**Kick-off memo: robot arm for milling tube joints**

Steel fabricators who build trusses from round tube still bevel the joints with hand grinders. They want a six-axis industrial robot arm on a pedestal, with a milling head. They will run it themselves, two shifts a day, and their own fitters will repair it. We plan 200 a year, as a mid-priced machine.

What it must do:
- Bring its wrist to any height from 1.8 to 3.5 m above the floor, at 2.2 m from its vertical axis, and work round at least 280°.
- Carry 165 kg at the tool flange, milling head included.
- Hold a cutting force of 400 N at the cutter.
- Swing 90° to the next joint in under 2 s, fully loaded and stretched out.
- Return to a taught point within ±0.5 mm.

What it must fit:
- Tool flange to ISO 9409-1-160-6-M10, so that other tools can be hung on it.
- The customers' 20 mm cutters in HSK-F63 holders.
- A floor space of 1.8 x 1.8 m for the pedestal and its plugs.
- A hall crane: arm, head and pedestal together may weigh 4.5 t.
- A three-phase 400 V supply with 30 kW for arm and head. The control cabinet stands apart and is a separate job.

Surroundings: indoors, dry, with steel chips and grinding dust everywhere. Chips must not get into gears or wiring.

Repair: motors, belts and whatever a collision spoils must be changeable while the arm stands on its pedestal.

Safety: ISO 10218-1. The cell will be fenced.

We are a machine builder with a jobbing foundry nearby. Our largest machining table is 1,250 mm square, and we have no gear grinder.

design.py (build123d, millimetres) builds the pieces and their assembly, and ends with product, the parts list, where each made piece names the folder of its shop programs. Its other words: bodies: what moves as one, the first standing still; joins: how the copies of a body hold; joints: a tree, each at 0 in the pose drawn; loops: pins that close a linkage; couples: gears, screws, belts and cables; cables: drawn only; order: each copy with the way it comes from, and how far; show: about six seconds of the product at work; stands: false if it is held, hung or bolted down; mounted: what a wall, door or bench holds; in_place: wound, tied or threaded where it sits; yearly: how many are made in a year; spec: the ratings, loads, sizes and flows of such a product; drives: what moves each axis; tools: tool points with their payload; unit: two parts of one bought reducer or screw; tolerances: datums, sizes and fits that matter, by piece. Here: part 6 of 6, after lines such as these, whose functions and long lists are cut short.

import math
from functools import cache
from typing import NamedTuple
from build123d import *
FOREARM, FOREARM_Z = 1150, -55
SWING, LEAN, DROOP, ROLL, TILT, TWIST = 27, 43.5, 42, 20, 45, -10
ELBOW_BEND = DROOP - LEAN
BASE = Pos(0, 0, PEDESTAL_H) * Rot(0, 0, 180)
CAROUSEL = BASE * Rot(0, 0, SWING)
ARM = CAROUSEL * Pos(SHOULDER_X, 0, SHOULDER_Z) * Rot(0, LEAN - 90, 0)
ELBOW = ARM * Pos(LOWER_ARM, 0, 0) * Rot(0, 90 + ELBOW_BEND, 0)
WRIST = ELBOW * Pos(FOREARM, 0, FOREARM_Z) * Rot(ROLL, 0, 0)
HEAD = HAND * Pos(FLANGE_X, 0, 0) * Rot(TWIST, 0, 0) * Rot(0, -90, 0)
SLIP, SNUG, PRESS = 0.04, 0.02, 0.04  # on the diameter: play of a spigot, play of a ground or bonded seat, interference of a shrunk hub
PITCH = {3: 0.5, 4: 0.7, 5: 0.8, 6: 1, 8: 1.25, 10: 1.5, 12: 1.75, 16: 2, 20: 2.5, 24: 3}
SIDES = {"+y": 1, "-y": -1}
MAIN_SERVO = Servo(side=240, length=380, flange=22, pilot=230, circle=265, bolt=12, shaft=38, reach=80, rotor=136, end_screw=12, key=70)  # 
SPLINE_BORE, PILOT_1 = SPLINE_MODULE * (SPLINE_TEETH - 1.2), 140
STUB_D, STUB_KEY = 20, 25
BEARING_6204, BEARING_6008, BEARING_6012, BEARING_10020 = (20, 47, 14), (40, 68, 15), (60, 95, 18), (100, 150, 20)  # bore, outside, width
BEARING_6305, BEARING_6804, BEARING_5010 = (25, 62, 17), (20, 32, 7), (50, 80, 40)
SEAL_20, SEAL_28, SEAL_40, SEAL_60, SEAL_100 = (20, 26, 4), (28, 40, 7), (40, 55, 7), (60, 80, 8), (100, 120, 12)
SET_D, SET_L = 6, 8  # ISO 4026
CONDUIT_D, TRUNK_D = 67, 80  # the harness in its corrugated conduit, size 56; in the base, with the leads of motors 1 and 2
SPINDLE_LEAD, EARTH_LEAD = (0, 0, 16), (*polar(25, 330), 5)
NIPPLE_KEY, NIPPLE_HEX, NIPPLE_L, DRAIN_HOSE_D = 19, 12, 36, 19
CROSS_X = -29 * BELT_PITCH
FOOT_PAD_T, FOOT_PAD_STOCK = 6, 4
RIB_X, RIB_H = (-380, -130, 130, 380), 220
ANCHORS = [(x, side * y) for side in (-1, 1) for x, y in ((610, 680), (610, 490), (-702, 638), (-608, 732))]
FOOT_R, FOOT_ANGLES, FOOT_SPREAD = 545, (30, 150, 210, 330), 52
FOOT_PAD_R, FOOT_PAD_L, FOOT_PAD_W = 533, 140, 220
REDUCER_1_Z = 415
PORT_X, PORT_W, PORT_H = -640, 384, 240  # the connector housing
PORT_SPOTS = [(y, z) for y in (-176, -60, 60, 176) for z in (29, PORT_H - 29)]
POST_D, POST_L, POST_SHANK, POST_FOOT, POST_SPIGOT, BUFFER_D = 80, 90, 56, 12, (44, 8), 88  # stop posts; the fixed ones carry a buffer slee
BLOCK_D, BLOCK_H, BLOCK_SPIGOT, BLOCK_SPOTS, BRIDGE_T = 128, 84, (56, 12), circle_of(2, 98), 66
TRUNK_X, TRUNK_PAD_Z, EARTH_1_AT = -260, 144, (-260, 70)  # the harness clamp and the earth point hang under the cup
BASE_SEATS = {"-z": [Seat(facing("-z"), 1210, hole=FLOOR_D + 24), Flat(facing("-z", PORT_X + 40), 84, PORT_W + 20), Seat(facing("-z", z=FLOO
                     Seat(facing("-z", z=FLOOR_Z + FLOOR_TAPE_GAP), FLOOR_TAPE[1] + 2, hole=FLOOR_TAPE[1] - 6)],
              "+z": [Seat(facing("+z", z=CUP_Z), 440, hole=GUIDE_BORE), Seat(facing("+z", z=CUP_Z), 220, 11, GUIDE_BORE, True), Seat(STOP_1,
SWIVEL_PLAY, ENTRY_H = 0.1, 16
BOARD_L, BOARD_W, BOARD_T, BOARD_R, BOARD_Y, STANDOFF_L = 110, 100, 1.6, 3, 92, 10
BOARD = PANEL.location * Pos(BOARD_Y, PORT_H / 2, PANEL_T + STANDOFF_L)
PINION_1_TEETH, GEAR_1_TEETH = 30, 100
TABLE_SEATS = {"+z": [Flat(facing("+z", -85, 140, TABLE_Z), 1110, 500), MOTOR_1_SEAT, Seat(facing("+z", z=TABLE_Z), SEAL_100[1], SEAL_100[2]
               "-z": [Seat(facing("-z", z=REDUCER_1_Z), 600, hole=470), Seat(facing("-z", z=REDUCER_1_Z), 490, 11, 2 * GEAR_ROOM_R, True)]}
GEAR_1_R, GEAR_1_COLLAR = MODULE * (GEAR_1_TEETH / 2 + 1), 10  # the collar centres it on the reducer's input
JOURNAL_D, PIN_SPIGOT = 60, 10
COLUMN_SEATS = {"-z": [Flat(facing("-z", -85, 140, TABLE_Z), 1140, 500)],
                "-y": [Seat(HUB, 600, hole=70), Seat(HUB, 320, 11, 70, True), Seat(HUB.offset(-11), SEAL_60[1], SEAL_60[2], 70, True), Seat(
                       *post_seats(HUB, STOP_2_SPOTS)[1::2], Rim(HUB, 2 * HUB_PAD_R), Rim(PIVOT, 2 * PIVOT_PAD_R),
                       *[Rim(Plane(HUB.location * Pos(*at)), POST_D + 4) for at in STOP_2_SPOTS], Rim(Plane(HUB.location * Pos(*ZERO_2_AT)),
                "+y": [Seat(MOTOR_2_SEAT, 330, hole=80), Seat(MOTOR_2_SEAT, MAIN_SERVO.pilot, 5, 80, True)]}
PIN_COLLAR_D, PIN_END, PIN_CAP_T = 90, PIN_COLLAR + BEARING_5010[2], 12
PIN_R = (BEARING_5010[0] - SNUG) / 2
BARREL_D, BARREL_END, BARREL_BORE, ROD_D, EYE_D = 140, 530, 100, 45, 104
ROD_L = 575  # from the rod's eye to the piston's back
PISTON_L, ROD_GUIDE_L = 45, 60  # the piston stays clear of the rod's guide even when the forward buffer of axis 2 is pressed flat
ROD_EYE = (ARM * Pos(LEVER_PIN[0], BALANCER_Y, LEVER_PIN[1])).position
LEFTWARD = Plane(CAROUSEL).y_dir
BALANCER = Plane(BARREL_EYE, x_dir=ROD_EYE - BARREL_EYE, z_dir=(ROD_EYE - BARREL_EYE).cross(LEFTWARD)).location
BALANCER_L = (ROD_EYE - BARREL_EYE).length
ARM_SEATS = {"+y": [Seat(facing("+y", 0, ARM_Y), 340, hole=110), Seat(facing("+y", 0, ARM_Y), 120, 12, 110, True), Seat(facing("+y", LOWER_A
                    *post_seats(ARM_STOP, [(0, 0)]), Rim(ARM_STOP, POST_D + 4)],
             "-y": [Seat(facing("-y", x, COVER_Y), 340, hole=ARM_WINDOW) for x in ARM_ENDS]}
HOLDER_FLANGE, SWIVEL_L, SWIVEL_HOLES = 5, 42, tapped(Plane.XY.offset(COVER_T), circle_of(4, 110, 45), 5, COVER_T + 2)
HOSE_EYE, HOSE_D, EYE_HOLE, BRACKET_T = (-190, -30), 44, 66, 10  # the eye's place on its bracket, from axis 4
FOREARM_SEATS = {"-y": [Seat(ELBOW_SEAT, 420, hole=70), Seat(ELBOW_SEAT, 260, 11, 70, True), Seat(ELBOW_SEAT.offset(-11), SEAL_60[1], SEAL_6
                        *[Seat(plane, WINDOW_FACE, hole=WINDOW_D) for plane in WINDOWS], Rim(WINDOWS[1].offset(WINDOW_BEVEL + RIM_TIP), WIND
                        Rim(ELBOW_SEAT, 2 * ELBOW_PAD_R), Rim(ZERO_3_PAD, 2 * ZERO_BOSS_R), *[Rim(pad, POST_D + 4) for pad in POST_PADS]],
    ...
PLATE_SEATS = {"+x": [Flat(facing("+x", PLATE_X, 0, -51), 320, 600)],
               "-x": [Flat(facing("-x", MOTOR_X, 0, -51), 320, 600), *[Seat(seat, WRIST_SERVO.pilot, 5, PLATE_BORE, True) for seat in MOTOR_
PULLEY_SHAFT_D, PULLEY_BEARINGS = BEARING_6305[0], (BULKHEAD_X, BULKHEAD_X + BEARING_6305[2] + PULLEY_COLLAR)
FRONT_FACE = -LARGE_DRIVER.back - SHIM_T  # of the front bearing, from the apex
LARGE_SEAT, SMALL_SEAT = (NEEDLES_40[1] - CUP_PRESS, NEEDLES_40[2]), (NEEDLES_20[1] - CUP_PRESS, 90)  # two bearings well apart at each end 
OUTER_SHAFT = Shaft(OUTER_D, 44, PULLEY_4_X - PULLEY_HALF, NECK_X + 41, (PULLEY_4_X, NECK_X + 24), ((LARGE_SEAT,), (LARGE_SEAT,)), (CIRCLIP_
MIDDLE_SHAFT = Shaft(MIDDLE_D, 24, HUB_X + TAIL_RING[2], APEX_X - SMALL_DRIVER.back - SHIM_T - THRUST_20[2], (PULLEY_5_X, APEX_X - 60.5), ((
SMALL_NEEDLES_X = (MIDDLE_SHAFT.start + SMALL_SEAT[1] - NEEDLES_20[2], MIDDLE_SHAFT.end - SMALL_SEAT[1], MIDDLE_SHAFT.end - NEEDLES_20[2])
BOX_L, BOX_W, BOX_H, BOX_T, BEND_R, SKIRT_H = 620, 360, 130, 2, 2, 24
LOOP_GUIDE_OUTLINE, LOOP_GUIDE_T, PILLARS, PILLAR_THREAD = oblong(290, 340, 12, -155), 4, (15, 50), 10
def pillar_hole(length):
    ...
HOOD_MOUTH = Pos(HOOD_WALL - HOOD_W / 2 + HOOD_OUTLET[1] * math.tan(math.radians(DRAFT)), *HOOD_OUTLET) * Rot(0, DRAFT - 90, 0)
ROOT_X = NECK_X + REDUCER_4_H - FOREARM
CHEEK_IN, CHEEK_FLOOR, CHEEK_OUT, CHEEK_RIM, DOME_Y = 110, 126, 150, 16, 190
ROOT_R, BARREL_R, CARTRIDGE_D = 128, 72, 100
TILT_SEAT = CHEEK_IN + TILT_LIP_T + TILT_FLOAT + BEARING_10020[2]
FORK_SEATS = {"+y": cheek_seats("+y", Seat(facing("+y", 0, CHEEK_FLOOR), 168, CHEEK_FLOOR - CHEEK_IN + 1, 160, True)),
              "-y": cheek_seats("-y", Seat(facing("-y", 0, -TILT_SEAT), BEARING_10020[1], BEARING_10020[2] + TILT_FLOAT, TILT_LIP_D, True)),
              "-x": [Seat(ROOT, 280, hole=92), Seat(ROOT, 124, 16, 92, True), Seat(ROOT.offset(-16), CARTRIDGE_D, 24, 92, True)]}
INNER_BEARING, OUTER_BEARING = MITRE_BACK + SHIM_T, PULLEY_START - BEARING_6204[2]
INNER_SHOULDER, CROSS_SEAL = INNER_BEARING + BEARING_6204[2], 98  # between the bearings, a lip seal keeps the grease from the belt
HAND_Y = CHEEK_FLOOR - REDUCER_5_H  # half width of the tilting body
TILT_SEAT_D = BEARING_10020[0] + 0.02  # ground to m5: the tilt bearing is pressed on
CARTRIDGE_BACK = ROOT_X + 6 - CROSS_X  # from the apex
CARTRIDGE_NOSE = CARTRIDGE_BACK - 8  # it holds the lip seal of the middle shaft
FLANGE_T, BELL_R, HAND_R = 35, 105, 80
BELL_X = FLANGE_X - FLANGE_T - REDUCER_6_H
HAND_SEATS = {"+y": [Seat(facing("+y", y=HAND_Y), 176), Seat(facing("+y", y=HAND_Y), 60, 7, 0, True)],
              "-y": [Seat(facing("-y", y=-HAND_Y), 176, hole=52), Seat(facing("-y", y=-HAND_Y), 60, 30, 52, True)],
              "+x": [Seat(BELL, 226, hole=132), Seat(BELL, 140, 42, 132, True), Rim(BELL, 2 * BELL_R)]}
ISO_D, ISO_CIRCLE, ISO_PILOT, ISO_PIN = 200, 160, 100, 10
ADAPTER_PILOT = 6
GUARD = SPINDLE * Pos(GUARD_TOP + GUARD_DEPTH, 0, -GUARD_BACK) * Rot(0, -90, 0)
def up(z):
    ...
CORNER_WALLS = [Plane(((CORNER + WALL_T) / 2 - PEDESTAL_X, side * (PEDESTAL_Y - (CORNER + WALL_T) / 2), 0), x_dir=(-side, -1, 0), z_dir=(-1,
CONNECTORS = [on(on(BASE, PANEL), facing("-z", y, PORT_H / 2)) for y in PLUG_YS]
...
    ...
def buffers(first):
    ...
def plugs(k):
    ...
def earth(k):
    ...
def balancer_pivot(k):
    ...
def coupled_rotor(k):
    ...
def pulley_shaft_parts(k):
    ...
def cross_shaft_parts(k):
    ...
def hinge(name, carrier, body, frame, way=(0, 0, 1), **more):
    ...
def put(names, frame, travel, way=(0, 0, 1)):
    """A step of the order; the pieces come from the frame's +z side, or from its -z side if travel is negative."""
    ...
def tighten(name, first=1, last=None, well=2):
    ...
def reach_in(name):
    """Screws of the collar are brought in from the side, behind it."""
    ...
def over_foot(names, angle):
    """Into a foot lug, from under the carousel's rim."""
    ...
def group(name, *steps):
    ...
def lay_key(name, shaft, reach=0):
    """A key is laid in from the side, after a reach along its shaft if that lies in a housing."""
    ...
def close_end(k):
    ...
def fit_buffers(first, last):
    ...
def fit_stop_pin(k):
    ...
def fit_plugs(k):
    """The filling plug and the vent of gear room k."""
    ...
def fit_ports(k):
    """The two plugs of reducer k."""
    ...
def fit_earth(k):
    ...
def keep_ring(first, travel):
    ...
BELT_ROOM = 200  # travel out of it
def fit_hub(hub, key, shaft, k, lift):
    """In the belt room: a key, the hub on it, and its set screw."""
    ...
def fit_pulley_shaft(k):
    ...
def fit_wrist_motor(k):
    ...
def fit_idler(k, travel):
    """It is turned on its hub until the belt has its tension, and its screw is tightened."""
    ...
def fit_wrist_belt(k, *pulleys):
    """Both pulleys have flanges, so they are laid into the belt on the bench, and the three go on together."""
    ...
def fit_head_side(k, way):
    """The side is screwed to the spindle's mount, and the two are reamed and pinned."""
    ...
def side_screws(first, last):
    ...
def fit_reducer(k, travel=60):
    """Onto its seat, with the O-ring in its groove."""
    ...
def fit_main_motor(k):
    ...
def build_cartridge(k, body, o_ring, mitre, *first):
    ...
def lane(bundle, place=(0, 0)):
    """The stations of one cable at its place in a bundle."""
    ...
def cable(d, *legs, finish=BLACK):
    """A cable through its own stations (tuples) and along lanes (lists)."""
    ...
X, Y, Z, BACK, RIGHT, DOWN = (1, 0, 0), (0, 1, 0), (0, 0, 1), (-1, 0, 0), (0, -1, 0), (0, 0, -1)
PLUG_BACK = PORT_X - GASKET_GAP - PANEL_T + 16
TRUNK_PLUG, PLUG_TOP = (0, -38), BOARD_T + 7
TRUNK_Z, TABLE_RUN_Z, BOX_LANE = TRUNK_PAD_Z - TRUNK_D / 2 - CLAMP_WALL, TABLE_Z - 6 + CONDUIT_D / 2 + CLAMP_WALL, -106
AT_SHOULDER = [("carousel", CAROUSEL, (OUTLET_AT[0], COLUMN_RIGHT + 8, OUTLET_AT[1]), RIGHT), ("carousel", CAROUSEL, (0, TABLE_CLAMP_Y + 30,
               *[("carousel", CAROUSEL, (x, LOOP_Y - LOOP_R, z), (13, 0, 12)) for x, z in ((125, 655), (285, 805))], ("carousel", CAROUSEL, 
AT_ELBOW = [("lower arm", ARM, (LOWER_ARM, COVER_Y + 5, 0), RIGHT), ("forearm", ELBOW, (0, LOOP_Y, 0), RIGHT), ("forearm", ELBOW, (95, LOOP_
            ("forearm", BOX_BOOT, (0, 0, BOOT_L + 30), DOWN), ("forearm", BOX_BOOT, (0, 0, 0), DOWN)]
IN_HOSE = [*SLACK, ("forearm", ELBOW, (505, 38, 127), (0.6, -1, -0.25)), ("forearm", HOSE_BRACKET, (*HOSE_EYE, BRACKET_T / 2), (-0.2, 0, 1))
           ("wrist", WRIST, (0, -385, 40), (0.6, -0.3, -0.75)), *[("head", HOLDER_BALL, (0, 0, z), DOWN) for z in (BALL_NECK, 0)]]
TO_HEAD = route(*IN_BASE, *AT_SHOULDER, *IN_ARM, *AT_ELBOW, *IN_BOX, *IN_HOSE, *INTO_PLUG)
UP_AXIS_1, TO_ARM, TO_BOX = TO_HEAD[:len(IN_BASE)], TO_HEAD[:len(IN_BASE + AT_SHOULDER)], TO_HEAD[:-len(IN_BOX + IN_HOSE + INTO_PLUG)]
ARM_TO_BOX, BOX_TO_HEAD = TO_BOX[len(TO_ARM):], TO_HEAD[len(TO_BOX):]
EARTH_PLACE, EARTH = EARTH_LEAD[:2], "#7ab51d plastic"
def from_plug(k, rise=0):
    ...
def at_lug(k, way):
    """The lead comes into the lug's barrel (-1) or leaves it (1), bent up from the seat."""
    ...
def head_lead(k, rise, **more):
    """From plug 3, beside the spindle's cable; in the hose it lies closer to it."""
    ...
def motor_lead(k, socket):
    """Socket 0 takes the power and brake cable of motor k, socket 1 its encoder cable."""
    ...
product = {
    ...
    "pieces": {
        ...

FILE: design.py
        **{name: piece for kind, length in zip(("Short", "Long"), PILLARS) for name, piece in bought(
            f"{kind} pillar", f"male-female hexagon standoff M6 x {length} + {PILLAR_THREAD}, zinc steel", threads=threads(pillar_hole(length)) + male(6, PITCH[6], PILLAR_THREAD)).items()},
        **bought("Gasket spacer", "distance ring 6.4 x 12 x 3.5, zinc steel"), **bought("Ring washer", "large washer ISO7093 M6, 18 x 1.6, zinc steel"),
        **bought("End washer", "thick washer DIN6340 M8, 23 x 4, tempered steel, 350 HV"), **bought("Earth washer", "toothed lock washer DIN6797 M6, 11 x 0.7, zinc steel"), "Head washer": {"bought": "ISO7089 M10"},
        "Pinion screw, thread lock": {"bought": "ISO10642 M12x35"}, "Set screw, thread lock": {"bought": f"ISO4026 M{SET_D}x{SET_L}"}, "Clinch nut": {"bought": "CLINCH M4"}, "Earth nut": {"bought": "CLINCH M6"}, "Pillar nut": {"bought": "CLINCH M6"},
        "Foot dowel": {"bought": "ISO2338 20x70"}, "Column dowel": {"bought": "ISO2338 16x40"}, "Plate dowel": {"bought": "ISO2338 8x35"}, "Flange dowel": {"bought": "ISO2338 10x24"},
        "Block dowel": {"bought": "ISO2338 6x24"}, "Head dowel": {"bought": "ISO2338 10x35"}, "Lever dowel": {"bought": "ISO2338 12x40"},
        **{name: piece for screw in SCREWS for name, piece in screw_piece(screw).items()},
    },
    "bodies": {
        "pedestal": ["Top plate-1"],
        "carousel": [*each("Turntable", "Column", "Zero block", "Guide tube seal", "Reducer 1 case", "O-ring 1", "Reducer 2 case", "O-ring 2", "Shaft seal", "Motor O-ring", "Hatch plug",
                           "Column grommet", "Harness clamp", "Main motor screw", "Reducer 1 screw", "Column screw", "Zero block screw", "Reducer 2 screw"),
                     *housing("Main", 1), *housing("Main", 2), *[copy for name in ("Column dowel", "Block dowel", "Reducer plug") for copy in copies(name, 1, 2)], *plugs(1),
                     *balancer_pivot(1), *buffers(1), "Clamp screw, thread lock-2"],
        "centre gear": each("Centre gear", "Reducer 1 input", "Centre gear screw"),
        "rotor 1": each("Main motor rotor", "Pinion 1", "End plate", "Pinion screw, thread lock"),
        "rotor 2": ["Main motor rotor-2", "Input shaft-1", "Draw screw, thread lock-1", "Reducer 2 input-1"],
        "lower arm": [*each("Lower arm", "Balancer lever", "Reducer 2 carrier", "Reducer 3 carrier", "Shoulder screw", "Elbow screw", "Lever stop screw", "Arm cover screw, thread lock"),
                      *[copy for name in ("Arm cover", "Conduit swivel", "Lever dowel") for copy in copies(name, 1, 2)], *copies("Stop post", 5, 6), *each("Stop pin screw", "Swivel screw, thread lock"),
                      *balancer_pivot(2), *earth(3), *earth(4)],
        "entry insert": ["Entry insert-1"], "shoulder sleeve": ["Swivel sleeve-1"], "elbow sleeve": ["Swivel sleeve-2"],
        "barrel": each("Balancer barrel", "Balancer accumulators", "Eye bearing outer ring"),
        "rod": ["Balancer rod-1", "Eye bearing outer ring-2"],
        "forearm": [*each("Forearm", "Motor plate", "Reducer 3 case", "O-ring 3", "Reducer 4 case", "O-ring 4", "Rear bearing outer ring", "Cable tray", "Cable lid", "Lid gasket", "Cable hood", "Hood grommet",
                          "Hose bracket", "Hose guide", "Hose retractor", "Drive belt 4", "Drive belt 5", "Box boot", "Box grommet", "Earth nut", "Hood plate", "Hose clamp",
                          "Bearer screw, thread lock", "Hood screw, thread lock", "Loop guide screw, thread lock", "Hose clamp screw, thread lock",
                          "Reducer 3 screw", "Elbow motor screw", "Motor plate screw", "Wrist motor screw", "Collar screw", "Bracket screw", "Box foot screw", "Box lid screw, thread lock", "Box screw, thread lock"),
                    *housing("Main", 3), *housing("Wrist", 1), *housing("Wrist", 2), *housing("Wrist", 3), "Shaft seal-2", "Boot clip-1", *earth(5), *buffers(3),
                    *copies("Plate dowel", 1, 2), *copies("Window plug", 1, 2), *copies("Reducer plug", 3, 6), *copies("Idler", 3, 4), *copies("Idler screw", 3, 4), *copies("Pulley bearing outer ring", 1, 4),
                    *copies("Clinch nut", 1, len(CLINCH_NUTS)), *copies("Ring washer", 1, 9), *copies("Ring screw, thread lock", 1, 9), *copies("Box spacer", 1, 4),
                    *copies("Box bearer", 1, 2), *copies("Loop guide", 1, 2), *copies("Pillar nut", 1, 5), *copies("Short pillar", 1, 5), *copies("Long pillar", 1, 4)],
        "rotor 3": ["Main motor rotor-3", "Input shaft-2", "Draw screw, thread lock-2", "Reducer 3 input-1"],
        "rotor 4": [*coupled_rotor(1), *pulley_shaft_parts(1)],
        "outer shaft": [*each("Outer shaft", "Shaft pulley 4", "Reducer 4 input", "Rear bearing inner ring", "Rear circlip"), "Set screw, thread lock-1", *copies("Outer key", 1, 2), *copies("Large needle bearing", 1, 2)],
        "wrist": [*each("Wrist fork", "Reducer 4 carrier", "Reducer 5 case", "Input cartridge", "Cartridge O-ring", "Middle seal", "Front bearing outer ring", "Tilt bearing outer ring",
                        "Fork screw", "Cartridge screw", "Reducer 5 screw", "Pad screw, thread lock", "Wrist cover screw, thread lock"),
                  *[copy for name in ("Wrist cover", "Cross cartridge", "Spigot O-ring", "Cross seal", "Belt", "Idler", "Idler screw", "Wrist buffer") for copy in copies(name, 1, 2)], *copies("Cross bearing outer ring", 1, 4),
                  *copies("Ring washer", 10, 12), *copies("Ring screw, thread lock", 10, 12), *plugs(2), *copies("Reducer plug", 7, 8)],
        "rotor 5": [*coupled_rotor(2), *pulley_shaft_parts(2)],
        "middle shaft": [*each("Middle shaft", "Shaft pulley 5", "Large mitre driver", "Large shim pack", "Inner seal", "Front bearing inner ring", "Tail bearing outer ring", "Circlip"), "Set screw, thread lock-2",
                         *copies("Middle key", 1, 2), *copies("Small needle bearing", 1, 3)],
        "cross shaft 5": [*cross_shaft_parts(1), "Large mitre gear-1"],
        "input 5": ["Reducer 5 input-1", "Pulley-4", *end_cap(4)],
        "hand": [*each("Tilt body", "Tilt journal", "Journal O-ring", "Reducer 5 carrier", "Reducer 6 case", "O-ring 6", "Tilt bearing inner ring", "Tilt body screw", "Journal screw", "Reducer 6 screw"),
                 *copies("Cross bearing outer ring", 5, 6), "Cross seal-3", *plugs(3), *copies("Reducer plug", 9, 10)],
        "rotor 6": [*coupled_rotor(3), *each("Inner shaft", "Small mitre driver", "Small thrust bearing", "Tail bearing inner ring", "Tail ring"), *copies("Inner key", 1, 2), "Small shim pack-5", *end_cap(9)],
        "cross shaft 6": [*cross_shaft_parts(2), "Small mitre gear-1"],
        "tilt shaft": [*cross_shaft_parts(3), "Small mitre gear-2"],
        "input 6": ["Reducer 6 input-1", "Hand mitre gear-1", "Small shim pack-4", "Shaft key-9", *end_cap(8)],
        "head": [*each("Tool flange", "Reducer 6 carrier", "Flange dowel", "Head adapter", "Spindle mount", "Nose shroud", "Chip guard", "Spindle body", "Spindle plug", "Holder bracket", "Hose holder",
                       "Holder bracket screw, thread lock", "Holder screw, thread lock", "Flange screw", "Adapter screw", "Head side screw, thread lock", "Spindle screw", "Guard screw, thread lock"),
                 *copies("Head side", 1, 2), *copies("Head washer", 1, len(HEAD_WASHERS)), *copies("Head dowel", 1, len(HEAD_DOWELS))],
        "cutter": each("Spindle rotor"),
        "holder ball": each("Holder ball"),
    },
    "joins": [
        *[[copy, "Deck plate-1", "weld"] for copy in [*copies("Anchor sleeve", 1, len(ANCHORS)), *copies("Side wall", 1, 2), *copies("Corner wall", 1, 2), *each("Rear wall", "Front wall", "Toe bar")]],
        *[[copy, "Top plate-1", "weld"] for copy in [*copies("Pedestal rib", 1, len(RIB_X)), *copies("Foot pad", 1, len(FOOT_ANGLES)), *copies("Side wall", 1, 2), *copies("Corner wall", 1, 2), *each("Rear wall", "Front wall")]],
        *[[copy, wall, "weld"] for wall in copies("Side wall", 1, 2) for copy in [*copies("Pedestal rib", 1, len(RIB_X)), *each("Rear wall", "Toe bar")]],
        *[[f"{name}-{k}", seat, "press"] for k in (1, 2) for name, seat in (("Foot dowel", "Top plate-1"), ("Column dowel", "Column-1"), ("Block dowel", "Turntable-1"), ("Plate dowel", "Forearm-1"),
                                                                              ("Lever dowel", "Lower arm-1"), ("Window plug", "Forearm-1"), ("Large needle bearing", "Outer shaft-1"))],
        *[[f"{name}-1", f"{seat}-1", "press"] for name, seat in (
            ("Guide tube seal", "Turntable"), ("Hatch plug", "Turntable"), ("Shaft seal", "Column"), ("Balancer pin", "Column"), ("Flange dowel", "Tool flange"), ("Earth nut", "Cable tray"), ("Large mitre driver", "Middle shaft"),
            ("Hood grommet", "Cable hood"), ("Middle seal", "Input cartridge"), ("Inner seal", "Middle shaft"))],
        ["Shaft seal-2", "Forearm-1", "press"], ["Balancer pin-2", "Balancer lever-1", "press"], ["Guide tube-1", "Reducer 1 carrier-1", "glue"], ["Lid gasket-1", "Cable lid-1", "glue"],
        ["Cable entry-1", "Guide tube-1", "glue"], ["Base cover gasket-1", "Base cover-1", "glue"], *[[copy, "Stop block-1", "glue"] for copy in copies("Crush tube", 1, 2)],
        *[[f"Cross seal-{k}", seat, "press"] for k, seat in enumerate(("Cross cartridge-1", "Cross cartridge-2", "Tilt journal-1"), 1)],
        *[[f"{name}-{k}", seat, "press"] for k in (1, 2, 3) for name, seat in (("Small needle bearing", "Middle shaft-1"), ("Coupling spider", f"Motor hub-{k}"))],
        *[[nut, "Cable tray-1", "press"] for nut in copies("Clinch nut", 1, 14) + copies("Pillar nut", 1, 5)], *[[nut, "Hood plate-1", "press"] for nut in copies("Clinch nut", 15, 16)],
        *[[f"Head dowel-{k}", "Head adapter-1" if k < 5 else "Spindle mount-1", "press"] for k in range(1, len(HEAD_DOWELS) + 1)],
        *[[f"Buffer sleeve-{k}", f"Stop post-{k}", "press"] for k in range(1, len(BUFFERS) + 1)],
        ["Boot clip-1", "Box boot-1", "clamp"],
        # On the ground shafting, bearings slide into place and are bonded with retaining compound.
        *[[f"{name} bearing inner ring-1", f"{seat} shaft-1", "glue"] for name, seat in (("Rear", "Outer"), ("Front", "Middle"), ("Tail", "Inner"))],
        # The other bearings and the dowels are drawn at their nominal sizes; they are tight by their fits, k6, K7 and m6
        ["Tilt bearing inner ring-1", "Tilt journal-1", "press"], ["Tail bearing outer ring-1", "Middle shaft-1", "press"],
        *[[f"Eye bearing outer ring-{k}", f"Balancer {part}-1", "press"] for k, part in enumerate(("barrel", "rod"), 1)],
        *[[f"Pulley bearing inner ring-{k + 1}", f"Pulley shaft-{k // 2 + 1}", "press"] for k in range(4)],
        *[[f"Cross bearing outer ring-{k + 1}", ("Cross cartridge-1", "Cross cartridge-2", "Tilt journal-1")[k // 2], "press"] for k in range(6)],
        *[[f"Cross bearing inner ring-{k + 1}", f"Cross shaft-{k // 2 + 1}", "press"] for k in range(6)],
    ],
    # They are those of the bare flange. While the head and its hose are fitted, the controller keeps axis 5 between -105 and +90 and axes 4 and 6 each within 90 of zero
    "joints": [
        hinge("axis 1", "pedestal", "carousel", CAROUSEL * up(REDUCER_1_Z), range=[-162 - SWING, 162 - SWING]),
        hinge("axis 2", "carousel", "lower arm", CASES[1], DOWN, range=[-50 - LEAN, 85 - LEAN]),
        hinge("axis 3", "lower arm", "forearm", CASES[2], DOWN, range=[-170 - ELBOW_BEND, 60 - ELBOW_BEND]),
        hinge("axis 4", "forearm", "wrist", CASES[3], range=[-360 - ROLL, 360 - ROLL]),
        hinge("axis 5", "wrist", "hand", WRIST, Y, range=[-125 - TILT, 125 - TILT]),
        hinge("axis 6", "hand", "head", CASES[5], range=[-360 - TWIST, 360 - TWIST]),
        hinge("spindle", "head", "cutter", MOUNT),
        hinge("balancer swing", "carousel", "barrel", BALANCER, Y, range=[-6, 30]),
        {"name": "balancer stroke", "type": "slide", "on": "barrel", "moves": "rod", "at": xyz(BALANCER, BARREL_END, 0, 0), "axis": toward(BALANCER, *X), "range": [round(ROD_L + 124 - BALANCER_L), round(BARREL_END - ROD_GUIDE_L + ROD_L - PISTON_L - BALANCER_L)]},
        hinge("centre gear", "carousel", "centre gear", CENTRE_GEAR),
        hinge("rotor 1", "carousel", "rotor 1", MAIN_MOTORS[0]),
        hinge("rotor 2", "carousel", "rotor 2", MAIN_MOTORS[1]),
        hinge("rotor 3", "forearm", "rotor 3", MAIN_MOTORS[2]),
        hinge("outer shaft", "forearm", "outer shaft", TUBES),
        hinge("rotor 4", "forearm", "rotor 4", WRIST_SHAFTS[0]),
        hinge("input 5", "wrist", "input 5", PULLEYS[3] * up(CHEEK_FLOOR)),
        hinge("cross shaft 5", "wrist", "cross shaft 5", CROSS_SHAFTS[0] * up(CHEEK_IN)),
        # The middle shaft and rotor 6 run in the forearm too; they are counted from the wrist, whose mitre gears they turn
        hinge("middle shaft", "wrist", "middle shaft", FRONT_BEARING),
        hinge("rotor 5", "forearm", "rotor 5", WRIST_SHAFTS[1]),
        hinge("input 6", "hand", "input 6", INPUTS[5]),
        hinge("tilt shaft", "hand", "tilt shaft", CROSS_SHAFTS[2] * up(CHEEK_IN)),
        hinge("cross shaft 6", "wrist", "cross shaft 6", CROSS_SHAFTS[1] * up(CHEEK_IN)),
        hinge("rotor 6", "wrist", "rotor 6", FRONT_BEARING),
        # These are turned by the harness alone.
        hinge("cable entry", "pedestal", "entry insert", CABLE_ENTRY * up(ENTRY_H / 2)),
        *[hinge(f"{name} swivel", "lower arm", f"{name} sleeve", place * up(SWIVEL_L / 2)) for name, place in zip(("shoulder", "elbow"), SWIVELS)],
        hinge("hose holder", "head", "holder ball", HOLDER_BALL, type="ball", range=[-25, 25], slack=True),
    ],
    "loops": [{"between": ["rod", "lower arm"], "at": list(ROD_EYE), "axis": list(LEFTWARD)}],
    "couples": [
        *[{"follows": follower, "drive": f"axis {k}", "ratio": -ratio, "between": each(f"Reducer {k} input", f"Reducer {k} carrier"), "unit": True}
          for k, (follower, ratio) in enumerate((("centre gear", 54), ("rotor 2", 200), ("rotor 3", 163), ("outer shaft", 80), ("input 5", 120), ("input 6", 85)), 1)],
        {"follows": "rotor 1", "drive": "centre gear", "ratio": -GEAR_1_TEETH / PINION_1_TEETH, "between": ["Pinion 1-1", "Centre gear-1"]},
        {"follows": "rotor 4", "drive": "outer shaft", "between": ["Motor pulley-1", "Shaft pulley 4-1"], "belt": "Drive belt 4-1"},
        {"follows": "cross shaft 5", "drive": "input 5", "between": ["Pulley-1", "Pulley-4"], "belt": "Belt-1"},
        {"follows": "middle shaft", "drive": "cross shaft 5", "ratio": 1, "between": ["Large mitre driver-1", "Large mitre gear-1"]},
        {"follows": "rotor 5", "drive": "middle shaft", "between": ["Motor pulley-2", "Shaft pulley 5-1"], "belt": "Drive belt 5-1"},
        {"follows": "tilt shaft", "drive": "input 6", "ratio": -1, "between": ["Small mitre gear-2", "Hand mitre gear-1"]},
        {"follows": "cross shaft 6", "drive": "tilt shaft", "between": ["Pulley-2", "Pulley-3"], "belt": "Belt-2"},
        {"follows": "rotor 6", "drive": "cross shaft 6", "ratio": 1, "between": ["Small mitre driver-1", "Small mitre gear-1"]},
    ],
    # Motor 6 turns with axis 5 as well as with axis 4
    "drives": [
        *[{"joint": f"axis {k}", "by": servo(kind, number, SERVO_NAMES[:2]), "rated": rated, "peak": peak, "speed": speed, "brake": True, **more} for k, (kind, number, rated, peak, speed, more) in enumerate((
            ("Main", 1, 4900, 12000, 100, {}), ("Main", 2, 6100, 17000, 80, {}), ("Main", 3, 4900, 12000, 110, {}),
            ("Wrist", 1, 900, 2200, 150, {}), ("Wrist", 2, 900, 2200, 150, {"with": "axis 4"}), ("Wrist", 3, 490, 1200, 210, {"with": "axis 4"})), 1)],
        {"joint": "spindle", "by": each("Spindle body", "Spindle rotor"), "rated": 19, "peak": 28, "speed": 72000},
    ],
    "tools": [{"on": "Tool flange-1", "at": xyz(HEAD, 0, 0, 0), "payload_kg": 165}],
    # Supply: the cabinet (400 V three-phase, 50 A, 35 kVA, left out) holds the main switch, the breakers, the six drives, the brake outputs, the spindle inverter, two air valves and the stop circuit,
    # which cuts the drives and drops the brakes. The arm draws 13 kVA at most over a cycle, and the spindle 18 kVA.
    # Plug 1: 400 V, 16 A (45 A peak) to each of motors 1 to 3 on 4 x 4 mm2; each cable has a pair for its brake, 24 V, 1.2 A. Earth leads, 6 mm2, go to the connector plate, the base and the lower arm, and from there to the box.
    # Plug 2: 400 V, 7 A (20 A peak) to each of motors 4 to 6 on 4 x 1.5 mm2 with the brake's pair, and 26 A to the spindle on 4 x 6 mm2 with the pairs of its fan and encoder.
    # Plug 3: 24 V, 0.5 A and six RS-485 pairs to the feedback board, which gives each encoder 5 V, 0.1 A and 3.6 V from its backup cell; seal air for the spindle's nose, 2 bar, always on;
    # release air for its holder, 6 bar, whose valve opens only at standstill; and 24 V, 0.1 A to its drawbar sensors, which must report "clamped" before the inverter starts.
    "cables": [
        *[motor_lead(k, socket) for k in range(1, 7) for socket in (0, 1)],
        cable(8, from_plug(3, -25), ("pedestal", BASE, (PLUG_BACK + 70, BOARD_Y / 2, PORT_H / 2 - 30), Y), ("pedestal", BASE * BOARD, (*TRUNK_PLUG, PLUG_TOP), DOWN)),
        cable(SPINDLE_LEAD[2], from_plug(2, 22), lane(TO_HEAD)),
        head_lead(0, 22, finish="blue plastic"), head_lead(1, 38, finish="blue plastic"), head_lead(2, 0),
        cable(DRAIN_HOSE_D, ("pedestal", NIPPLES[0], (0, 0, NIPPLE_L), Z), ("pedestal", NIPPLES[1], (0, 0, 220), DOWN), ("pedestal", NIPPLES[1], (0, 0, NIPPLE_L), DOWN)),
        cable(CONDUIT_D, *AT_SHOULDER), cable(CONDUIT_D, *AT_ELBOW), cable(HOSE_D, *IN_HOSE),
        cable(5, from_plug(1, 45), ("pedestal", BASE, (PLUG_BACK + 50, 30, PORT_H / 2 + 60), Y), at_lug(1, -1), finish=EARTH),
        cable(5, from_plug(1, 25), ("pedestal", BASE, (-420, 130, TRUNK_Z + 45), X), ("pedestal", BASE, (TRUNK_X + 50, 110, TRUNK_Z + 10), (1, -1, 0)), at_lug(2, -1), finish=EARTH),
        cable(5, from_plug(1, 35), lane(TO_ARM, EARTH_PLACE), ("lower arm", ARM, (50, -370, 60), (0, 1, 0.6)), at_lug(3, -1), finish=EARTH),
        cable(5, at_lug(4, 1), ("lower arm", ARM, (130, -360, -60), X), lane(ARM_TO_BOX[1:], EARTH_PLACE), at_lug(5, -1), finish=EARTH),
    ],
    # The harness is drawn into the robot before its covers go on.
    "order": [
        {"put": copies("Anchor sleeve", 1, len(ANCHORS))},
        put("Deck plate-1", BASE, 200), put("Rear wall-1", BASE, 100, BACK), put("Toe bar-1", BASE, 100, X), put("Side wall-1", BASE, 100, Y), put("Side wall-2", BASE, 100, RIGHT), put("Front wall-1", BASE, 100, X),
        *[put(f"Corner wall-{k}", wall, 200) for k, wall in enumerate(CORNER_WALLS, 1)],
        put(copies("Pedestal rib", 1, len(RIB_X)), BASE, RIB_H + 20), put("Top plate-1", BASE, 100), put(copies("Foot pad", 1, len(FOOT_ANGLES)), BASE, 30),

        group("base", {"put": ["Base-1"]}, put("Stop block-1", BASE, 30), tighten("Stop block screw", well=22), *[put(f"Crush tube-{k}", seat, 50) for k, seat in enumerate(CRUSH_TUBES, 1)],
              {"put": ["Drain nipple-2"], "path": [[100 * v for v in toward(NIPPLES[1], *Z)], [0, 0, -100]]}, put("Drain plug-1", DRAIN_PLUG, 20)),
        group("drive 1", {"put": reducer(1)}, put("O-ring 1-1", CAROUSEL, 100), put("Centre gear-1", CAROUSEL, 50), tighten("Centre gear screw"), put("Guide tube-1", CAROUSEL, 300)),
        group("motor 1", {"put": servo("Main", 1)}, put("Pinion 1-1", MAIN_SHAFTS[0], 100), put("End plate-1", PINION_END, 20), put("Pinion screw, thread lock-1", PINION_END, 40)),
        group("carousel", {"put": ["Turntable-1"]}, put("Guide tube seal-1", CAROUSEL, 30), *fit_plugs(1), put("Motor O-ring-1", CAROUSEL, 30), put("@motor 1", CAROUSEL, 120), tighten("Main motor screw", 1, 4),
              put("@drive 1", CAROUSEL, -160), tighten("Reducer 1 screw"), put(each("Cable entry", "Entry insert"), CAROUSEL, 30),
              put("Column-1", CAROUSEL, 420), tighten("Column screw"), put(copies("Column dowel", 1, 2), CAROUSEL, -60),
              put(copies("Block dowel", 1, 2), CAROUSEL, 30, X), put("Zero block-1", CAROUSEL, 50, X), tighten("Zero block screw"),
              put("Hatch plug-1", CAROUSEL, 30), put("Column grommet-1", COLUMN_GROMMET, 30), put("Harness clamp-1", CAROUSEL, 20), tighten("Clamp screw, thread lock", 2, 2),
              put("Drain nipple-1", NIPPLES[0], 20), put("@base", CAROUSEL, -260), tighten("Base cup screw"), put("Trunk clamp-1", BASE, -160), tighten("Clamp screw, thread lock", 1, 1), *fit_earth(2),
              group("base cover", {"put": ["Base cover-1"]}, put("Base cover gasket-1", BASE, 10)), put("@base cover", BASE, -20), tighten("Base cover screw, thread lock", well=6)),
        put("@carousel", BASE, 80),
        *[over_foot(copies("Foot screw", 2 * k + 1, 2 * k + 2), angle) for k, angle in enumerate(FOOT_ANGLES)], *[over_foot([f"Foot dowel-{k}"], angle) for k, angle in enumerate(FOOT_ANGLES[::2], 1)],
        group("connectors", {"put": ["Connector plate-1"]}, put(copies("Standoff", 1, len(STANDOFFS)), STANDOFFS[0], 10), put("Feedback board-1", STANDOFFS[0], 20), tighten("Board screw"),
              put(copies("Connector", 1, 3), CONNECTORS[0], 30), tighten("Connector screw"), *fit_earth(1)),
        put("Connector gasket-1", BASE, 30, BACK), put(copies("Gasket spacer", 1, len(PORT_SPOTS)), BASE, 30, BACK), put("@connectors", BASE, 60, BACK), tighten("Connector plate screw"),
        put("Connector canopy-1", BASE, 200, BACK), tighten("Canopy screw, thread lock"),
        put("Shaft seal-1", CASES[1], 40), *fit_reducer(2, 100), *fit_main_motor(2), tighten("Main motor screw", 5, 8), *fit_buffers(1, 2), put("Balancer pin-1", LEVER, 30),
        group("lever", {"put": ["Balancer lever-1"]}, put("Balancer pin-2", LEVER, 30), *fit_stop_pin(2)), put("@lever", LEVER, 120),
        group("lower arm", {"put": ["Lower arm-1"]}, *fit_stop_pin(1), put(copies("Lever dowel", 1, 2), LEVER, -30), *fit_earth(3), *fit_earth(4)), put("@lower arm", LEVER, 80), tighten("Shoulder screw"),
        group("balancer", {"put": each("Balancer barrel", "Balancer accumulators", "Balancer rod")}, *[put(rings("Eye bearing", k), LEVER, 60) for k in (1, 2)]),
        put("@balancer", LEVER, 420), put(copies("Pin cap", 1, 2), LEVER, 30), tighten("Balancer screw, thread lock"),
        group("drive 6", {"put": reducer(6)}, *fit_ports(6), put("O-ring 6-1", CASES[5], -160), put("Small shim pack-4", CASES[5], -50), lay_key("Shaft key-9", INPUTS[5]), put("Hand mitre gear-1", CASES[5], -50), *close_end(8)),
        group("hand", {"put": ["Tilt body-1"]}, *fit_plugs(3), put("@drive 6", CASES[5], 180), tighten("Reducer 6 screw"), put("Tool flange-1", CASES[5], 30), tighten("Flange screw"), put("Flange dowel-1", CASES[5], 30)),
        build_cartridge(1, "Cross cartridge-1", "Spigot O-ring-1", "Large mitre gear-1"), build_cartridge(2, "Cross cartridge-2", "Spigot O-ring-2", "Small mitre gear-1"),
        build_cartridge(3, "Tilt journal-1", "Journal O-ring-1", "Small mitre gear-2", put(rings("Tilt bearing"), TILT_BEARING, -70)),
        group("inner shaft", {"put": ["Inner shaft-1"]}, lay_key("Inner key-2", INNER), put("Small mitre driver-1", INNER, 50), *close_end(9), put("Small shim pack-5", INNER, -FOREARM), put("Small thrust bearing-1", INNER, -FOREARM)),
        group("middle shaft", {"put": ["Middle shaft-1"]}, put("Circlip-1", TUBES, 50), put("Small needle bearing-1", TUBES, -100), put("Small needle bearing-2", TUBES, 100),
              put("Inner seal-1", TUBES, 30), put("Small needle bearing-3", TUBES, 30),
              group("input cartridge", {"put": ["Input cartridge-1"]}, put(rings("Front bearing"), TUBES, 30), *keep_ring(10, 20), put("Cartridge O-ring-1", TUBES, 60)), put("@input cartridge", TUBES, 80),
              put("Middle seal-1", TUBES, -FOREARM), put("Large shim pack-1", TUBES, 50), lay_key("Middle key-2", TUBES), put("Large mitre driver-1", TUBES, 50), put("@inner shaft", TUBES, FOREARM), put(rings("Tail bearing"), TUBES, -50)),
        group("reducer 4", {"put": reducer(4)}, *fit_ports(4), put("O-ring 4-1", TUBES, -30)),
        group("outer shaft", {"put": ["Outer shaft-1"]}, put("Large needle bearing-1", TUBES, -30), put("Large needle bearing-2", TUBES, 30), put("Rear circlip-1", TUBES, -60), lay_key("Outer key-2", TUBES), put("@reducer 4", TUBES, 80)),
        group("wrist", {"put": ["Wrist fork-1"]}, *[step for k, pad in enumerate(PADS, 1) for step in (put(f"Wrist buffer-{k}", pad, 30), tighten("Pad screw, thread lock", k, k))], *fit_plugs(2),
              put("@hand", WRIST, 260, X), put(reducer(5), CASES[4], -100), tighten("Reducer 5 screw"), tighten("Tilt body screw"), *fit_ports(5),
              put("@cartridge 3", CROSS_SHAFTS[2], 160), tighten("Journal screw"), put("@middle shaft", TUBES, -100), put("@outer shaft", TUBES, -FOREARM), tighten("Fork screw"),
              *[step for k in (1, 2) for step in (put(f"@cartridge {k}", CROSS_SHAFTS[k - 1], 160), tighten("Cartridge screw", 4 * k - 3, 4 * k))], *fit_wrist_belt(1, 1, 4), *fit_wrist_belt(2, 2, 3)),
        group("forearm", {"put": ["Forearm-1"]}, put("@wrist", TUBES, FOREARM), *reach_in("Collar screw"),
              put("Hose bracket-1", HOSE_BRACKET, 60, BACK), *reach_in("Bracket screw"), put("Hose guide-1", HOSE_BRACKET, 30),
              put(rings("Rear bearing"), TUBES, -BELT_ROOM), *keep_ring(1, BELT_ROOM), *fit_pulley_shaft(1), *fit_pulley_shaft(2),
              *fit_hub("Shaft pulley 4-1", "Outer key-1", TUBES, 1, 40), *fit_hub("Shaft pulley 5-1", "Middle key-1", TUBES, 2, 30), put("Tail ring-1", TUBES, -BELT_ROOM),
              *[step for k, key in enumerate(("Shaft key-7", "Shaft key-8", "Inner key-1"), 1) for step in fit_hub(f"Shaft hub-{k}", key, DRIVEN_SHAFTS[k - 1], k + 4, 18)],
              # With the belt room still open, each belt is hung on its flanged pulley, slid onto the other, and tensioned.
              {"put": each("Drive belt 4", "Drive belt 5"), "in_place": "wound"}, *fit_idler(3, BELT_ROOM), *fit_idler(4, BELT_ROOM),
              put("Motor plate-1", TUBES, -100), tighten("Motor plate screw"), put(copies("Plate dowel", 1, 2), TUBES, -50),
              *fit_wrist_motor(1), *fit_wrist_motor(2), *fit_wrist_motor(3), tighten("Wrist motor screw"), put(copies("Window plug", 1, 2), ELBOW, 30, RIGHT),
              put("Shaft seal-2", CASES[2], 40), *fit_reducer(3, 100), *fit_main_motor(3), tighten("Elbow motor screw"), *fit_buffers(3, 4)),
        put("@forearm", CASES[2], -120), tighten("Elbow screw"),
        *[step for k in (1, 2) for step in (put(f"Arm cover-{k}", LEVER, 30), put([f"Conduit swivel-{k}", f"Swivel sleeve-{k}"], LEVER, 30))], tighten("Arm cover screw, thread lock"), tighten("Swivel screw, thread lock"),
        group("tray", {"put": ["Cable tray-1"]}, *[put(copies("Clinch nut", first, last), CLINCH_NUTS[first - 1], 10) for first, last in ((1, 3), (4, 6), (7, 10), (11, 14))], put(["Earth nut-1", *copies("Pillar nut", 1, 5)], CABLE_BOX, -10),
              put(copies("Box bearer", 1, 2), CABLE_BOX, -20), tighten("Bearer screw, thread lock")),
        put(copies("Box spacer", 1, 4), CABLE_BOX, 50), put("@tray", CABLE_BOX, 50), tighten("Box foot screw"),
        group("hood plate", {"put": ["Hood plate-1"]}, put(copies("Clinch nut", 15, 16), HOOD, -10)), put("@hood plate", HOOD, 30),
        put("Cable hood-1", HOOD, 30), tighten("Hood screw, thread lock"), put("Hood grommet-1", HOOD * HOOD_MOUTH, 20),
        {"put": ["Hose retractor-1"], "path": [[-30 * v for v in toward(CABLE_BOX, *X)], [BOX_H * v for v in toward(CABLE_BOX, *Z)]]}, tighten("Box screw, thread lock"),
        *[put(names, CABLE_BOX, BOX_H) for names in (copies("Short pillar", 1, 5), "Loop guide-1", copies("Long pillar", 1, 4), "Hose clamp-1", "Loop guide-2")],
        tighten("Hose clamp screw, thread lock"), tighten("Loop guide screw, thread lock"),
        put("Box grommet-1", BOX_GROMMET, 20), put("Box boot-1", BOX_BOOT, 20), put("Boot clip-1", BOX_BOOT, 30), *fit_earth(5),
        group("lid", {"put": ["Cable lid-1"]}, put("Lid gasket-1", CABLE_BOX, -SKIRT_H - 10)), put("@lid", CABLE_BOX, SKIRT_H + 10), tighten("Box lid screw, thread lock", 1, 3), tighten("Box lid screw, thread lock", 4, 6),
        put("Head adapter-1", HEAD, -30), tighten("Adapter screw"),
        group("spindle", {"put": each("Spindle body", "Spindle rotor")}, put("Spindle mount-1", MOUNT, 400), put("Nose shroud-1", MOUNT, 400), tighten("Spindle screw"), *fit_head_side(1, Y), *fit_head_side(2, RIGHT)),
        put("@spindle", HEAD, -60), *side_screws(1, 4), *side_screws(5, 8), put(copies("Head dowel", 1, 2), HEAD, 40, Y), put(copies("Head dowel", 3, 4), HEAD, 40, RIGHT),
        put("Chip guard-1", HEAD * GUARD, -150), tighten("Guard screw, thread lock", 1, 2), tighten("Guard screw, thread lock", 3, 4), *side_screws(11, 11), *side_screws(14, 14),
        put("Spindle plug-1", SPINDLE_PLUG, 30), put("Holder bracket-1", HOLDER_BRACKET, 30), tighten("Holder bracket screw, thread lock"), put(each("Hose holder", "Holder ball"), HOSE_HOLDER, 30), tighten("Holder screw, thread lock"),
    ],
    "show": [{"move": {"spindle": 1440, "axis 4": -45, "axis 6": 50}, "seconds": 1.2},
             {"move": {"spindle": 2160, "axis 2": -45, "axis 3": 5, "axis 5": 20}, "seconds": 1.2},
             {"move": {"spindle": 2880, "axis 1": -60, "axis 2": 22, "axis 3": -32, "axis 4": 20, "axis 5": 5, "axis 6": -40}, "seconds": 1.8},
             {"move": {"spindle": 4320, "axis 1": 0, "axis 2": 0, "axis 3": 0, "axis 4": 0, "axis 5": 0, "axis 6": 0}, "seconds": 1.8}],
    "tolerances": {
        **{name: close_bores(seats, 0.1, (POST_SPIGOT[0], BLOCK_SPIGOT[0], JOURNAL_D)) for name, seats in (("Base", BASE_SEATS), ("Turntable", TABLE_SEATS), ("Column", COLUMN_SEATS), ("Lower arm", ARM_SEATS), ("Forearm", FOREARM_SEATS))},
        "Motor plate": close_bores(PLATE_SEATS, 0.05),
        "Wrist fork": close_bores(FORK_SEATS, 0.05, faces=[(ROOT_X, 0, 110), *[(CROSS_X, y * CHEEK_FLOOR, 58) for y in SIDES.values()]]),
        "Tilt body": close_bores(HAND_SEATS, 0.05, faces=[(0, -HAND_Y, 60), (BELL_X, 0, 100)]),
        "Tool flange": close_rounds((ISO_PILOT, -4, "H7"), (50, 3 - FLANGE_T, "H7"), datums=[[-ISO_CIRCLE / 2, 0, 0], [ISO_PILOT / 2, 0, -4]], features=[{"at": [ISO_CIRCLE / 2, 0, -6], "d": ISO_PIN, "size": "H7", "position": 0.03}]),
        "Head adapter": close_rounds((ISO_PILOT - SLIP, ADAPTER_PILOT / 2, "h7")),
        **{name: close_rounds(outside, *[(BEARING_6204[1], z + 7, K7_47) for z in (INNER_BEARING, OUTER_BEARING)], (SEAL_28[1], CROSS_SEAL - 4, "H8"), datums=[seat], features=close_faces(0.05, (22.5, 0, INNER_SHOULDER)))
           for name, outside, seat in (("Cross cartridge", (CARTRIDGE_D - SLIP, 90, "h7"), [58, 0, CHEEK_FLOOR]), ("Tilt journal", (TILT_SEAT_D, TILT_SEAT - 10, M5_100), [0, 40, HAND_Y]))},
        "Input cartridge": close_rounds((CARTRIDGE_D - SLIP, FRONT_FACE - 5, "h7"), (BEARING_6008[1], FRONT_FACE - 7, "H7"), (SEAL_40[1], CARTRIDGE_NOSE + 4, "H8"), datums=[[50, 0, CARTRIDGE_BACK]],
                                        features=close_faces(0.05, (32, 0, FRONT_FACE - BEARING_6008[2]))),
        "Cross shaft": close_rounds(*[(STUB_D, z + 7, K6_20) for z in (INNER_BEARING, OUTER_BEARING)], (SEAL_28[0], CROSS_SEAL, "h8")),
        "Pulley shaft": close_rounds(*[(PULLEY_SHAFT_D, x + 8, K6_20) for x in PULLEY_BEARINGS]),
        "Outer shaft": close_rounds(*[(LARGE_SEAT[0], x, N6_47) for x in (OUTER_SHAFT.start + 10, OUTER_SHAFT.end - 10)], position=0.1),
        "Middle shaft": close_rounds((BEARING_6804[1], MIDDLE_SHAFT.start + 4, K7_47), *[(SMALL_SEAT[0], x + 8, N6_26) for x in SMALL_NEEDLES_X[:2]], position=0.1),
        "Input shaft": close_rounds((MAIN_SERVO.shaft + SNUG, 40, "H7")),
        "Balancer pin": close_rounds((JOURNAL_D + PRESS, -PIN_SPIGOT / 2, "js6"), (2 * PIN_R, PIN_END - 20, "js6")),
        "Centre gear": close_rounds((PILOT_1, -GEAR_1_COLLAR / 2, "H6")),
        "Foot pad": {"general": "ISO 2768-mK", "datums": [[FOOT_PAD_R - 40, 0, 0]], "features": [{"at": [FOOT_PAD_R - 40, 0, FOOT_PAD_T], "place": 0.1, "ra": 3.2}]},
        "together": [["Top plate", "Base"], ["Turntable", "Column"], ["Turntable", "Zero block"], ["Balancer lever", "Lower arm"], ["Forearm", "Motor plate"], ["Head side", "Head adapter"], ["Head side", "Spindle mount"]],
    },
    # Eight M24 anchors through the deck's sleeves hold it to the floor, inside a fence with an interlocked gate
    "stands": False,
    "mounted": ["Deck plate-1"],
    "spec": {"grams": 3910000, "volts": 400, "watts": 30000},
}
